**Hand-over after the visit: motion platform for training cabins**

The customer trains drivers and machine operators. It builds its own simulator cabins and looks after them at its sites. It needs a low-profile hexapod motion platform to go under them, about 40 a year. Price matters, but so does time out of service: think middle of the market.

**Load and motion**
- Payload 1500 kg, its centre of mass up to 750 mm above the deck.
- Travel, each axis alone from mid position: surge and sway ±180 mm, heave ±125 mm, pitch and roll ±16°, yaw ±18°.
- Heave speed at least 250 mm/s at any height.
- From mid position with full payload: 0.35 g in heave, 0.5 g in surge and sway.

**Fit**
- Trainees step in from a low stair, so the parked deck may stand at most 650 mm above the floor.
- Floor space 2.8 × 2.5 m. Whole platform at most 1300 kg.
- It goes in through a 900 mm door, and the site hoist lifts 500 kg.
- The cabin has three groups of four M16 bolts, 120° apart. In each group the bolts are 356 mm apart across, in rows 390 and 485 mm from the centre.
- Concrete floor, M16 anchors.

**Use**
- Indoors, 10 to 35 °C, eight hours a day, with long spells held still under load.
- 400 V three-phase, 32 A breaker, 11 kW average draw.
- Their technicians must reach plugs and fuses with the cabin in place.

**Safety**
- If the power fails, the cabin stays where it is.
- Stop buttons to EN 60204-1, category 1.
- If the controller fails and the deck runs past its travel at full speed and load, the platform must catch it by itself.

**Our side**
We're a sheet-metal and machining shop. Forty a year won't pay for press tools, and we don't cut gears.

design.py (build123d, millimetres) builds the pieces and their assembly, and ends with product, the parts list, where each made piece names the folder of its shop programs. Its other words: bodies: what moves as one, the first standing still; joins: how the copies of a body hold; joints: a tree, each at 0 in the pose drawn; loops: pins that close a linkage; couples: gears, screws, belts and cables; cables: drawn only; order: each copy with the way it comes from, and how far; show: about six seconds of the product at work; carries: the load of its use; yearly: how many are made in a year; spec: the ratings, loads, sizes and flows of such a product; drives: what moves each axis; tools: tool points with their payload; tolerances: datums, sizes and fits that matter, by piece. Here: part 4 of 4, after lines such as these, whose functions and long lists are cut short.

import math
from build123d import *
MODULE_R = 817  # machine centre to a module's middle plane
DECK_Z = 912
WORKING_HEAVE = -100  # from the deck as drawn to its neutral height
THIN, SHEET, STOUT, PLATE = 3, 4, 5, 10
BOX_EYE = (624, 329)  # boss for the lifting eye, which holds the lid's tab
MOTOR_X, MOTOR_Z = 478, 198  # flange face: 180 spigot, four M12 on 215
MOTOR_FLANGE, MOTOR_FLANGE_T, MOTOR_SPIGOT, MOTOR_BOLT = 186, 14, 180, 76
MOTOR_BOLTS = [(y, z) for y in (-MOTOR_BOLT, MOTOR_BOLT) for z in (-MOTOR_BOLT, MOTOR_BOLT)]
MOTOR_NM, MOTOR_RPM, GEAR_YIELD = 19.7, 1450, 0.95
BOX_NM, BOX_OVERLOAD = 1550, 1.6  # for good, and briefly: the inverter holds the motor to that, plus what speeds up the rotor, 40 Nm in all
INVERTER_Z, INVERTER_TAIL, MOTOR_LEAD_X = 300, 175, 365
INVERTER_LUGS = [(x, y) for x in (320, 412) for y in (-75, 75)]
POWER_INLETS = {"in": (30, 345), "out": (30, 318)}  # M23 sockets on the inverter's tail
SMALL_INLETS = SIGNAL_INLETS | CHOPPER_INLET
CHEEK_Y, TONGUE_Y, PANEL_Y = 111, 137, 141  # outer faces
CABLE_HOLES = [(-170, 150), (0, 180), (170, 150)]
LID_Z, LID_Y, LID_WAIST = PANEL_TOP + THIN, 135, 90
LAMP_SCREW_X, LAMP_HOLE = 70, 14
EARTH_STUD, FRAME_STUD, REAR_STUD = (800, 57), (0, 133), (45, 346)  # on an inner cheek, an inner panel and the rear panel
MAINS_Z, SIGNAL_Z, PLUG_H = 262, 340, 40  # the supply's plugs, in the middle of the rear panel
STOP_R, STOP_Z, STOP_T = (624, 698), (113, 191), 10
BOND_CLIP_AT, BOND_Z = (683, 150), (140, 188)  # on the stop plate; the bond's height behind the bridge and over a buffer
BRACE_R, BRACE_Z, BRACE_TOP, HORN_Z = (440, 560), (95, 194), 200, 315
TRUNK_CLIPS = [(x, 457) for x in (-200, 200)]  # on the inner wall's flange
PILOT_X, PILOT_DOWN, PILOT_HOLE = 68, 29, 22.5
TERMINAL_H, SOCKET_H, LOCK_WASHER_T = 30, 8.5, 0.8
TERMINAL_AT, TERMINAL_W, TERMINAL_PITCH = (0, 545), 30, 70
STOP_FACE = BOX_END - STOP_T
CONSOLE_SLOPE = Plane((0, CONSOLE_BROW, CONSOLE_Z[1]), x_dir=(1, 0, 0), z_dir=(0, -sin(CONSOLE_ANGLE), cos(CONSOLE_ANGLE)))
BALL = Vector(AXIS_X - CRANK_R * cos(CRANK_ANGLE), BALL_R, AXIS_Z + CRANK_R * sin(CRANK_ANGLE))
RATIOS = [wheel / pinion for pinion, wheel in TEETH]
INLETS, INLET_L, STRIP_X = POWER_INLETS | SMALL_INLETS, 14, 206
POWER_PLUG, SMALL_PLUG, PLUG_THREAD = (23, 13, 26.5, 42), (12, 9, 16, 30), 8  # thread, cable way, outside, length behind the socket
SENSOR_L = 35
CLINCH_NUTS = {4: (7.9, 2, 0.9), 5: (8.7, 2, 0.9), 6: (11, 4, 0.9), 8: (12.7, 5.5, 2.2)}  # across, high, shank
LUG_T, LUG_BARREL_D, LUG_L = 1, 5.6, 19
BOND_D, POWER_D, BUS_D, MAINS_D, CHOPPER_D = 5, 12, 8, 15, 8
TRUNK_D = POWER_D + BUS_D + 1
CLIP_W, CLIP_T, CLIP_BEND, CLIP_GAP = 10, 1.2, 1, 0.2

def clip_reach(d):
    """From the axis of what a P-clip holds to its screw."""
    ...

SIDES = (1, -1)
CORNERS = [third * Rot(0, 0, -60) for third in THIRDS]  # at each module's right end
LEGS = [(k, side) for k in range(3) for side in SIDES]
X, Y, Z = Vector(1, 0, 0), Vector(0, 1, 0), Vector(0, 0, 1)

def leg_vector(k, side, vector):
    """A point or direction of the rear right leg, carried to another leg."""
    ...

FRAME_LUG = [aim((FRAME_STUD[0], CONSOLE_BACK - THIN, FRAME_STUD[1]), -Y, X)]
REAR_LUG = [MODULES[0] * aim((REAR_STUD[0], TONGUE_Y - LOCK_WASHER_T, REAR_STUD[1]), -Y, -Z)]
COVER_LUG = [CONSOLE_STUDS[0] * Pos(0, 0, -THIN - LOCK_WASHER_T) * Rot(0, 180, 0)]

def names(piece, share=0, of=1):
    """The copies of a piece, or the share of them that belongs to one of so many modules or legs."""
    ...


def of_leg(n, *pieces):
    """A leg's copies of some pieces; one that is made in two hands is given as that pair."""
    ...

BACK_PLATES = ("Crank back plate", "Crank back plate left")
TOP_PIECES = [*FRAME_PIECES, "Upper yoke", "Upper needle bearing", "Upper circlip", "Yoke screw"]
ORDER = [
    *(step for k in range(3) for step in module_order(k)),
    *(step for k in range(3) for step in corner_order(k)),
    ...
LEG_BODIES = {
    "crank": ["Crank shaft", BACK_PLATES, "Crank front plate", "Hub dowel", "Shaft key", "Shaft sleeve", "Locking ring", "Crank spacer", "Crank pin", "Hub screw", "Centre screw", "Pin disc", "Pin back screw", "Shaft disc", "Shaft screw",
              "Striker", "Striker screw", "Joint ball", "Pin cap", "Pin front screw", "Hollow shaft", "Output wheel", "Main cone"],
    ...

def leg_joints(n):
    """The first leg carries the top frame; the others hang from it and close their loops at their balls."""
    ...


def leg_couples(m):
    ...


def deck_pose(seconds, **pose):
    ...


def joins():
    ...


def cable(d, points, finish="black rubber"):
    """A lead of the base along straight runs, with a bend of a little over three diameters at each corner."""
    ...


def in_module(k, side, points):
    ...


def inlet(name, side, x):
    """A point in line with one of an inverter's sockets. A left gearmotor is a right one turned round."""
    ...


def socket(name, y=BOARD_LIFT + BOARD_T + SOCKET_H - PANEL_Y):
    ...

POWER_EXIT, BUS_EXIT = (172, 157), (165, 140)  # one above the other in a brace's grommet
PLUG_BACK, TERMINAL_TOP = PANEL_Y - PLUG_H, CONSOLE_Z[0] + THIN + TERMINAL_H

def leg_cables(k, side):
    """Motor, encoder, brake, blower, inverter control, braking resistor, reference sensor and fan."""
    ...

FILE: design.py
def through_brace(side, inside, beyond, level):
    """From the rear module through the brace on that side into a front module, at a level in the brace's clips; both routes are given up to the grommet."""
    mouth_y = -PANEL_Y - 30
    r, z = TRUNK_CLIPS[0][1] + clip_reach(TRUNK_D), BRACE_Z[0] + SHEET + CLIP_T + level
    clipped = [leg_vector(0, side, (CORNERS[0] * Pos(x, r, z)).position) for x in (-300, 300)]
    far = in_module(2 if side > 0 else 1, -side, [*beyond, (beyond[-1][0], mouth_y, beyond[-1][2])])
    return [*in_module(0, side, [*inside, (inside[-1][0], mouth_y, inside[-1][2])]), *clipped, *reversed(far)]


def trunk_cables(side):
    """Mains from the console through three inverters in turn, and the bus to a front module."""
    front, z, wall, terminal_y = 2 if side > 0 else 1, CABLE_HOLES[1][1] + 6, -108, TERMINAL_AT[1] + 9 - MODULE_R

    def drop(name, end):
        y, high = inlet(name, end, 0)[1:]
        return [inlet(name, end, STRIP_X), (80, y, high), (84, wall, high), (POWER_EXIT[0], wall, POWER_EXIT[1])]

    feed = [(7, terminal_y, TERMINAL_TOP), (7, terminal_y, z), (7, -125, z), (14, -85, z), (14, inlet("in", side, 0)[1], z), inlet("in", side, 14), inlet("in", side, STRIP_X)]
    link = [inlet("out", -side, STRIP_X), inlet("out", -side, 40), inlet("in", side, -40), inlet("in", side, -STRIP_X)]
    bus_out = [(4.5, PLUG_BACK, SIGNAL_Z + 3), (4.5, -20, SIGNAL_Z + 3), (32, -80, 310), (40, wall, 240), (80, wall, BUS_EXIT[1]), (BUS_EXIT[0], wall, BUS_EXIT[1])]
    bus_in = [socket("bus"), socket("bus", -50), (0, -50, 190), (0, wall, BUS_EXIT[1]), (BUS_EXIT[0], wall, BUS_EXIT[1])]
    return [cable(POWER_D, in_module(0, side, feed)), cable(POWER_D, through_brace(side, drop("out", side), drop("in", -side), TRUNK_D - POWER_D / 2 - 0.3)),
            cable(POWER_D, in_module(front, -side, link)), cable(BUS_D, through_brace(side, bus_out, bus_in, BUS_D / 2 + 0.3))]


def into_lug(lug):
    return [(lug * Pos(LUG_L + reach, 0, LUG_BARREL_D / 2)).position for reach in (22, 0)]


def supply_cables():
    """Mains from the rear panel to the console's terminals, two earth leads from there and one from the plug, the pilot lamps' leads and the rear module's bus."""
    z, pole_z, (x, y) = CABLE_HOLES[1][1] - 8, TERMINAL_TOP - TERMINAL_H / 2, (TERMINAL_AT[0] + 25, TERMINAL_AT[1])
    mains = [*in_module(0, 1, [(0, PLUG_BACK, MAINS_Z), (0, 70, MAINS_Z), (0, -20, z), (0, -170, z)]), (0, y + 45, pole_z), (0, y + TERMINAL_W / 2, pole_z)]
    over, bend_y, level = MAINS_Z + (MAINS_D + BOND_D) / 2 + 1, PLUG_BACK - 18, into_lug(REAR_LUG[0])[0].Z
    rear_earth = in_module(0, 1, [(0, PLUG_BACK, over), (0, bend_y, over), (0, bend_y, level), (REAR_STUD[0], bend_y, level)])
    leads = [cable(MAINS_D, mains),
             cable(BOND_D, [*rear_earth, *into_lug(REAR_LUG[0])], "green plastic"),
             cable(BOND_D, [(x, y, TERMINAL_TOP), (x, y, 200), (100, 520, 205), *into_lug(COVER_LUG[0])], "green plastic"),
             cable(BOND_D, [(x, y + 9, TERMINAL_TOP), (x, y + 9, 162), (x + 16, 610, 150), *into_lug(FRAME_LUG[0])], "green plastic"),
             cable(BUS_D, in_module(0, 1, [(0, PLUG_BACK, SIGNAL_Z - 5), (0, 20, SIGNAL_Z - 5), socket("bus", -50), socket("bus")]))]
    for side in SIDES:
        inside = [(7.5, PLUG_BACK, SIGNAL_Z - 4), (7.5, 90, SIGNAL_Z - 4), (14, 75, 315), (14, 75, z), (12, -170, z + 2)]
        lamp = [CONSOLE_SLOPE.from_local_coords((side * PILOT_X, -PILOT_DOWN, depth)) for depth in (-55, -32)]
        leads.append(cable(3, [*in_module(0, side, inside), (side * 55, 590, 185), *lamp]))
    return leads


def module_cables(k):
    """The marker lamp's lead, and the earth bond behind the bridge to the next module."""
    x, y, clipped, (across, over) = STOP_FACE - CLIP_T - BOND_D / 2, -CHEEK_Y - LUG_BARREL_D / 2, BOND_CLIP_AT[0] + clip_reach(BOND_D) - MODULE_R, BOND_Z
    bond = [(EARTH_STUD[0], y, EARTH_STUD[1] + LUG_L), (EARTH_STUD[0], y, 108), (x, clipped, 132), (x, clipped, over), (x, STOP_R[0] - 6 - MODULE_R, over), (828, -214, across)]
    return [cable(4, in_module(k, 1, [(0, 0, LID_Z + 10), (0, 0, 385), socket("lamp", -80), socket("lamp")])),
            cable(BOND_D, [*in_module(k, 1, bond), *reversed(in_module(k - 1, -1, bond))], "green plastic")]


# The cabinet, with its breaker, filter, 24 V supply, controller, safety relay and two stop buttons, stands apart; its cables end at the rear panel.
# Rail 400 V three-phase, 16 A mean and 43 A peak, behind the cabinet's 32 A breaker: mains plug, a 4G6 cable to the terminal block in the console,
# then two runs of 4G4 that each loop through three inverters. Every length has a keyed plug at its inverter.
# Earth: from the mains plug to a stud on the rear panel; from the terminal block to a stud on the console's cover, to one through its tray and the rear module, and in the 4G4 cables to every inverter and motor;
# from each inverter on to the housing of its braking resistor, whose screws earth the bare resistor plate; a 6 mm2 bond behind each bridge joins the modules.
# Rail 24 V, 15 A: signal plug, then one bus cable to each module board, which fuses it at 6.3 A.
# Motor (6), 6.5 A rated and 14 A at 40 Nm: its inverter's output, by the lead through the motor's terminal opening, which also carries the thermistor.
# Encoder (6): its inverter's encoder input, by the lead through the cowl's grommet.
# Brake (6), 24 V 1.4 A, 2590 Nm at the crank: the module board, on a plug that fits nowhere else. Three switches lie in series with the coil: a force-guided relay
# of stop channel A in the plus lead, a transistor that its inverter drives, and a relay of channel B in the return. The brake's own microswitch tells the inverter
# whether it is open, and the relays' break contacts tell the safety relay that both have dropped; either disagreeing stops the machine.
# Blower (6), 24 V 0.5 A, and fan (6), 24 V 0.13 A: the module board.
# Braking resistor (6), 360 W in unbroken full heave, in pulses of 780 V and 7.8 A: its inverter's chopper, by a 5G1 lead for 1000 V on a power plug of its own;
# its thermal switch and the earth of its housing run in the same lead.
# Reference sensor (6), 24 V PNP: the module board, which passes it to its inverter's input in the control cable, beside 24 V, CAN and both stop channels.
# It is the overtravel switch too: if it goes off while its crank sinks faster than the creep of homing and parking, the inverter takes the torque off and drops
# its brake at once, whatever the controller asks, and reports the fault, which stops the other five. A broken lead does the same.
# Marker lamp (3): the module board's fused rail, switched on while one of its drives is enabled.
# Stop buttons, category 1: the drives ramp down along the deck's path, and after 0.5 s both channels of the safety relay, which come in by the signal plug
# and the bus cables, take the torque off all six inverters and drop the brakes. The pilot lamps show the 24 V rail and, from a signal contact, the closed stop loop.
# The crimp housings in which the leads end at the boards, and the ties that hold them to the standoffs, aren't drawn
CABLES = [
    *(lead for k, side in LEGS for lead in leg_cables(k, side)),
    *(lead for side in SIDES for lead in trunk_cables(side)),
    *(lead for k in range(3) for lead in module_cables(k)),
    *supply_cables(),
]


BLACK, DARK, BRIGHT = "#252729 paint", "blackened steel", "zinc steel"
GEAR_PAINT = "#2d3239 paint"
GEARBOX = "helical-bevel gearbox, size 77, 80.8:1, 1550 Nm, 2480 Nm briefly, oversize 60 H7 hollow shaft with two keyways"
MOTOR = "low-inertia asynchronous servo motor 400 V 3 kW 1450 rpm, 0.005 kg m2, with blower 24 V 12 W, monitored spring brake 24 V 32 Nm, encoder and thermistor"
INVERTER = "motor-mounted inverter 400 V 4 kW, 19 A peak, with safe stop 1, safe torque off, brake chopper, CAN and keyed sockets"
SPHERICAL = "wide-angle spherical plain bearing 30 x 72 x 44, PTFE lined"
FAN = "axial fan 92 x 92 x 25, 24 V 3 W, 87 m3/h"
LAMP = "LED marker lamp 24 V 2 W, red"
NEEDLE = "needle bearing cup of a cardan cross kit, 30.2 x 19, closed, sealed, with grease nipple, 33 kN static"


def made(name, material="mild steel S235", finish=BLACK, **more):
    return {name: {"folder": name.lower().replace(" ", "_"), "material": material, "finish": finish, **more}}


def unit(name, material, finish, grams, **more):
    return {"bought": name, "material": material, "finish": finish, "grams": grams, **more}


def thread(male, d, pitch, start, end):
    return {"male": male, "d": d, "pitch": pitch, "from": list(start), "to": list(end)}


def standard(name, *pieces):
    return {piece: {"bought": name, "finish": BRIGHT} for piece in pieces}


def lock_nut(d, pitch, high, grams):
    return unit(f"lock nut M{d}x{pitch}", "brass", "chrome", grams, threads=[thread(False, d, pitch, (0, 0, 0), (0, 0, high))])


SHEET_PIECES = ["Foot pad", "Foot sole", "Foot core", "Foot top", "Gearbox seat", "Outer cheek right", "Outer cheek left", "Inner cheek right", "Inner cheek left", "Outer panel", "Rear panel", "Inner panel", "Module floor",
                "Middle lid", "End lid", "Axis tag", "Bridge lid", "Sensor bracket right", "Sensor bracket left", "Brace inner wall", "Brace outer wall", "Brace cover", "Console tray", "Console cover",
                "Deck", "Cabin plate", "Top beam", "Cross wall", "Vee bracket", "Vee end", "Apron"]

PIECES = {
    **{name: entry for piece in SHEET_PIECES for name, entry in made(piece).items()},
    **made("Upper tie", folder="tie"), **made("Lower tie", folder="tie"),
    **made("Resistor plate", "aluminium 5052-H32", "aluminium"),
    **made("Bridge", "structural steel S355"), **made("Stop plate", "structural steel S355"), **made("Buffer", "TPU", "black rubber"),
    **made("Module board", "FR4", "green plastic"),
    **made("Crank shaft", "alloy steel 42CrMo4", DARK), **made("Crank pin", "alloy steel 42CrMo4", DARK),
    **made("Crank back plate", "structural steel S355"), **made("Crank back plate left", "structural steel S355"), **made("Crank front plate", "structural steel S355"),
    **made("Striker", "structural steel S355", DARK),
    **made("Crank spacer", "steel C45", DARK), **made("Shaft sleeve", "steel C45", DARK), **made("Pin cap", "steel C45", BRIGHT),
    **made("Pin disc", "structural steel S355", DARK), **made("Shaft disc", "structural steel S355", DARK),
    **made("Rod eye", "steel C45", DARK), **made("Eye cover", finish=DARK),
    **made("Rod", "structural steel S355", "chrome"), **made("Collar", "structural steel S355", DARK),
    **made("Upper yoke", "cast steel", DARK, folder="yoke"), **made("Lower yoke", "cast steel", DARK, folder="yoke"),
    "Gearbox case": unit(GEARBOX, "cast iron", GEAR_PAINT, 33000, threads=[
        thread(False, 10, 1.5, (BOX_EYE[0], 0, BOX_EYE[1]), (BOX_EYE[0], 0, BOX_EYE[1] - 20)),
        *(thread(False, 12, 1.75, (MOTOR_X, y, MOTOR_Z + z), (MOTOR_X + MOTOR_FLANGE_T, y, MOTOR_Z + z)) for y, z in MOTOR_BOLTS)]),
    "Hollow shaft": unit(GEARBOX, "steel", "bright steel", 2700), "Output wheel": unit(GEARBOX, "hardened steel", "bright steel", 3300),
    "Lay shaft": unit(GEARBOX, "hardened steel", "bright steel", 2100), "Bevel shaft": unit(GEARBOX, "hardened steel", "bright steel", 1050), "Input pinion": unit(GEARBOX, "hardened steel", "bright steel", 35),
    "Main cup": unit(GEARBOX, "bearing steel", "bright steel", 220), "Main cone": unit(GEARBOX, "bearing steel", "bright steel", 330),
    "Shaft seal": unit(GEARBOX, "rubber NBR", "black rubber", 50), "Gear bearing": unit(GEARBOX, "bearing steel", "bright steel", 150),
    "Gearbox cap": unit("shaft end cap, 110 mm, push fit", "PA6", GEAR_PAINT, 180),
    "Motor housing": unit(MOTOR, "aluminium", "#55585c paint", 5500, threads=[thread(False, 6, 1, (x, y, INVERTER_Z), (x, y, INVERTER_Z - 10)) for x, y in INVERTER_LUGS]),
    "Motor stator": unit(MOTOR, "electrical steel and copper", "copper", 15100), "Motor rotor": unit(MOTOR, "steel and aluminium", "bright steel", 5900),
    "Motor bearing": unit(MOTOR, "bearing steel", "bright steel", 200), "Motor brake": unit(MOTOR, "steel", DARK, 4200),
    "Motor encoder": unit(MOTOR, "aluminium", "black plastic", 300), "Motor cowl": unit(MOTOR, "steel", "#77797c paint", 1500),

    "Motor blower": unit(MOTOR, "PBT", "black plastic", 600), "Cowl grommet": unit(MOTOR, "rubber EPDM", "black rubber", 4),
    "Inverter housing": unit(INVERTER, "aluminium", "#56544f paint", 2600, threads=[
        thread(True, plug[0], 1, (INVERTER_TAIL - INLET_L, y, z), (INVERTER_TAIL - 2, y, z)) for plug, inlets in ((POWER_PLUG, POWER_INLETS), (SMALL_PLUG, SMALL_INLETS)) for y, z in inlets.values()]),
    "Power plug": unit("cable plug M23, 3P+PE, 630 V 30 A, keyed", "zinc", "chrome", 85, threads=[thread(False, POWER_PLUG[0], 1, (0, 0, -PLUG_THREAD), (0, 0, 0))]),
    "Lead plug": unit("cable plug M12, keyed", "zinc", "chrome", 20, threads=[thread(False, SMALL_PLUG[0], 1, (0, 0, -PLUG_THREAD), (0, 0, 0))]),
    "Resistor plug": unit("cable plug M12, K-coded, 4P+PE, 800 V 12 A", "zinc", "chrome", 20, threads=[thread(False, SMALL_PLUG[0], 1, (0, 0, -PLUG_THREAD), (0, 0, 0))]),
    "Inverter stage": unit(INVERTER, "FR4", "green plastic", 1250),
    "Inverter control": unit(INVERTER, "FR4", "green plastic", 50), "Inverter plug": unit(INVERTER, "PA6", "black plastic", 6), "Inverter cover": unit(INVERTER, "PC", "#a6a4c8 plastic", 450),
    "Joint ball": unit(SPHERICAL, "bearing steel", "chrome", 550), "Joint race": unit(SPHERICAL, "bearing steel", "bright steel", 240),
    "Cross": unit("cardan cross 30.2 x 80, forged and case-hardened", "hardened steel", "bright steel", 350),
    **dict.fromkeys(["Lower needle bearing", "Upper needle bearing"], unit(NEEDLE, "bearing steel", "bright steel", 60)),
    **dict.fromkeys(["Lower circlip", "Upper circlip"], unit("bore circlip DIN 472 30 x 1.2, groove 31.4 x 1.3", "spring steel", DARK, 2)),
    "Rod pin": unit("slotted spring pin ISO 8752 5 x 20, heavy duty", "spring steel", DARK, 1.9),
    "Shaft key": unit("parallel key DIN6885 A 18 x 11 x 125", "steel C45", "bright steel", 190),
    "Locking ring": unit("conical locking element 60 x 68 x 12, 1100 Nm", "steel", "bright steel", 72),
    "Fan frame": unit(FAN, "PBT", "black plastic", 50), "Fan rotor": unit(FAN, "PBT", "black plastic", 35),
    "Resistor": unit("braking resistor, aluminium housed, 100 ohm 400 W, with thermal switch and earth core", "aluminium", "aluminium", 850),
    "Resistor spacer": unit("ceramic spacer 12 x 4.5 x 8", "steatite", "white plastic", 2),
    "Lamp base": unit(LAMP, "ABS", "chrome", 120, threads=[thread(False, 5, 0.8, (side * LAMP_SCREW_X, 0, 0), (side * LAMP_SCREW_X, 0, 10)) for side in SIDES]),
    "Lamp lens": unit(LAMP, "PC", "#d8281e plastic", 50),
    "Sensor": unit("inductive sensor M12 x 35, 24 V, PNP, 4 mm", "brass", "chrome", 25, threads=[thread(True, 12, 1, (0, 0, 0), (0, 0, SENSOR_L))]),
    "Grommet": unit("rubber grommet for a 40 mm hole, 4 mm panel", "rubber EPDM", "black rubber", 6),
    "Pilot lamp": unit("panel indicator lamp 22 mm, LED, 24 V 0.5 W, yellow", "PC", "#e8dc48 plastic", 22, threads=[thread(True, 22, 1, (0, 0, 0), (0, 0, -16))]),
    "Mains plug": unit("circular power connector M40, panel, 3P+N+PE, 630 V 55 A, keyed, with back shell", "zinc", "chrome", 180, threads=[thread(True, 40, 1.5, (0, 0, 0), (0, 0, 14))]),
    "Signal plug": unit("circular hybrid connector M23, panel, 12 pins, 60 V 20 A, keyed, with back shell", "zinc", "chrome", 75, threads=[thread(True, 25, 1.5, (0, 0, 0), (0, 0, 14))]),
    **dict.fromkeys(["Tongue nut", "Slope nut", "Lid nut", "Horn nut", "Bridge lid nut", "Brace nut"],
                    unit("self-clinching nut M8", "hardened steel", BRIGHT, 3.7, threads=[thread(False, 8, 1.25, (0, 0, CLINCH_NUTS[8][1]), (0, 0, -CLINCH_NUTS[8][2]))])),
    **dict.fromkeys(["Earth lug", "Frame lug"], unit("crimp ring terminal M8, 4-6 mm2", "copper, tinned", "tin", 2.2)),
    **dict.fromkeys(["Cover lug", "Rear lug"], unit("crimp ring terminal M5, 4-6 mm2", "copper, tinned", "tin", 1.6)),
    "Bond clip": unit("nylon P-clip 5 mm, 10 wide, M4, black", "PA6", "black plastic", 0.6, flexible=True),
    "Brace clip": unit("nylon P-clip 21 mm, 10 wide, M5, black", "PA6", "black plastic", 1.5, flexible=True),
    **dict.fromkeys(["Earth washer", "Frame washer"], unit("toothed lock washer DIN6798 A M8", "spring steel", BRIGHT, 0.7)),
    **dict.fromkeys(["Console washer", "Rear washer"], unit("toothed lock washer DIN6798 A M5", "spring steel", BRIGHT, 0.3)),
    "Pilot nut": lock_nut(22, 1, 6, 10), "Mains nut": lock_nut(40, 1.5, 6, 30), "Signal nut": lock_nut(25, 1.5, 6, 14),
    "Terminal block": unit("terminal block, finger safe, 6 poles, 10 mm2, 630 V 57 A", "PA6", "grey plastic", 110),
    # Screws from M10 up are class 10.9, and the eye's stud 8.8. Those without a nylon nut or toothed washer are set with thread locker.
    **standard("CLINCH M4", "Terminal nut"),
    **standard("CLINCH M5", "Bracket nut"),
    **standard("CLINCH M6", "Floor nut", "Console back nut", "Tray nut"),
    **standard("ISO7040 M10", "Collar nut", "Cabin plate nut"),
    **standard("ISO7040 M14", "Foot nut", "Tab nut", "Bridge nut"),
    **standard("ISO10511 M4", "Fan nut"),
    **standard("ISO7040 M6", "Upper tie nut", "Lower tie nut"),
    **standard("ISO10642 M10x35", "Cabin plate screw"),
    **standard("ISO10642 M6x20", "Striker screw"),
    **standard("ISO2338 10x30", "Hub dowel"),
    **standard("ISO4026 M6x25", "Eye lock screw"),
    **standard("ISO4032 M16", "Rod nut"),
    **standard("ISO4032 M5", "Console nut", "Rear nut"),
    **standard("ISO4032 M8", "Frame nut", "Earth nut"),
    **standard("ISO4035 M12x1", "Sensor nut"),
    **standard("ISO4762 M10x20", "Lid tab screw"),
    **standard("ISO4762 M10x25", "Yoke screw"),
    **standard("ISO4762 M10x45", "Collar screw"),
    **standard("ISO4762 M10x60", "Hub screw"),
    **standard("ISO4762 M12x30", "Motor screw"),
    **standard("ISO4762 M14x40", "Centre screw", "Pin front screw"),
    **standard("ISO4762 M14x50", "Tab bolt", "Bridge bolt"),
    **standard("ISO4762 M14x75", "Foot bolt"),
    **standard("ISO4762 M16x40", "Pin back screw"),
    **standard("ISO4762 M16x50", "Shaft screw"),
    **standard("ISO4762 M4x10", "Terminal screw"),
    **standard("ISO4762 M4x8", "Resistor screw"),
    **standard("ISO4762 M5x10", "Bracket screw"),
    **standard("ISO4762 M6x12", "Floor screw", "Console back screw", "Console top screw"),
    **standard("ISO4762 M6x16", "Eye screw"),
    **standard("ISO4762 M6x20", "Inverter screw"),
    **standard("ISO4762 M8x16", "Earth stud", "Panel screw", "Middle lid screw", "End lid screw", "Bridge lid screw", "Inner horn screw", "Outer horn screw", "Brace screw"),
    **standard("ISO4762 M8x20", "Frame stud"),
    **standard("ISO7089 M14", "Tab washer", "Bridge washer"),
    **standard("ISO7089 M16", "Rod washer"),
    **standard("ISO7380 M4x10", "Buffer screw"),
    **standard("ISO7380 M4x16", "Fan screw", "Resistor plate screw"),
    **standard("ISO7380 M4x8", "Board screw", "Clip screw", "Tag screw"),
    **standard("ISO7380 M5x10", "Stop screw"),
    **standard("ISO7380 M5x12", "Lamp screw", "Console stud", "Rear stud"),
    **standard("ISO7380 M5x8", "Brace clip screw"),
    **standard("ISO7380 M6x12", "Console front screw"),
    **standard("ISO7380 M6x16", "Upper tie screw", "Lower tie screw"),
    **standard("ISO7380 M8x16", "Slope screw"),
    **standard("ROD M16x580", "Eye stud"),
    **standard("STANDOFF M4x12", "Board standoff"),
    **standard("STANDOFF M4x8", "Cheek standoff", "Lid standoff", "Panel standoff"),
}
GEAR_RATIO = math.prod(RATIOS)
PAYLOAD_KG = 1500

product = {
    "name": "Low-profile hexapod motion platform, 1500 kg",
    "yearly": 40,
    "pieces": PIECES,
    "bodies": {
        "base": names("Foot sole"),
        "top": [copy for piece in TOP_PIECES for copy in names(piece)],
        **{f"{body} {n + 1}": of_leg(n, *pieces) for n in range(6) for body, pieces in LEG_BODIES.items()},
    },
    "joins": joins(),
    # Each back plate is dowelled on its own shaft, and the two stay a pair.
    "tolerances": {"together": [["Crank shaft", plate] for plate in BACK_PLATES]},
    "joints": [joint for n in range(6) for joint in leg_joints(n)],
    "loops": [{"between": [f"rod {n + 1}", f"crank {n + 1}"], "type": "ball", "at": leg_vector(k, side, BALL), "axis": leg_vector(k, side, Y)} for n, (k, side) in enumerate(LEGS) if n],
    "couples": [couple for m in range(1, 7) for couple in leg_couples(m)],
    "drives": [{"joint": f"crank {m}", "by": [f"Motor stator-{m}", f"Motor rotor-{m}"], "rated": round(MOTOR_NM * GEAR_RATIO * GEAR_YIELD), "peak": round(BOX_NM * BOX_OVERLOAD),
                "speed": round(MOTOR_RPM * 6 / GEAR_RATIO), "brake": True} for m in range(1, 7)],
    "tools": [{"on": "Deck-1", "at": [0, 0, DECK_Z], "payload_kg": PAYLOAD_KG}],
    "carries": [{"on": names("Cabin plate"), "newtons": round(PAYLOAD_KG * 9.81)}],
    "cables": CABLES,
    "order": ORDER,
    "show": [deck_pose(0.4, heave=180.4), deck_pose(0.8, heave=-143.3), deck_pose(0.7, pitch=18.2), deck_pose(0.6, pitch=-19.7), deck_pose(0.6, roll=20.3), deck_pose(0.7, roll=-20.3),
             deck_pose(0.7, yaw=22), deck_pose(0.7, surge=228), deck_pose(0.7, sway=200.5), deck_pose(0.7, surge=-213), deck_pose(0.6, heave=-WORKING_HEAVE)],
    # In use the feet are anchored, and the integrator fences off the cranks and rods. The watts are the mean draw of all six drives.
    "spec": {"size": [2530, 2213, None], "grams": 1145000, "volts": 400, "watts": 11000},
}
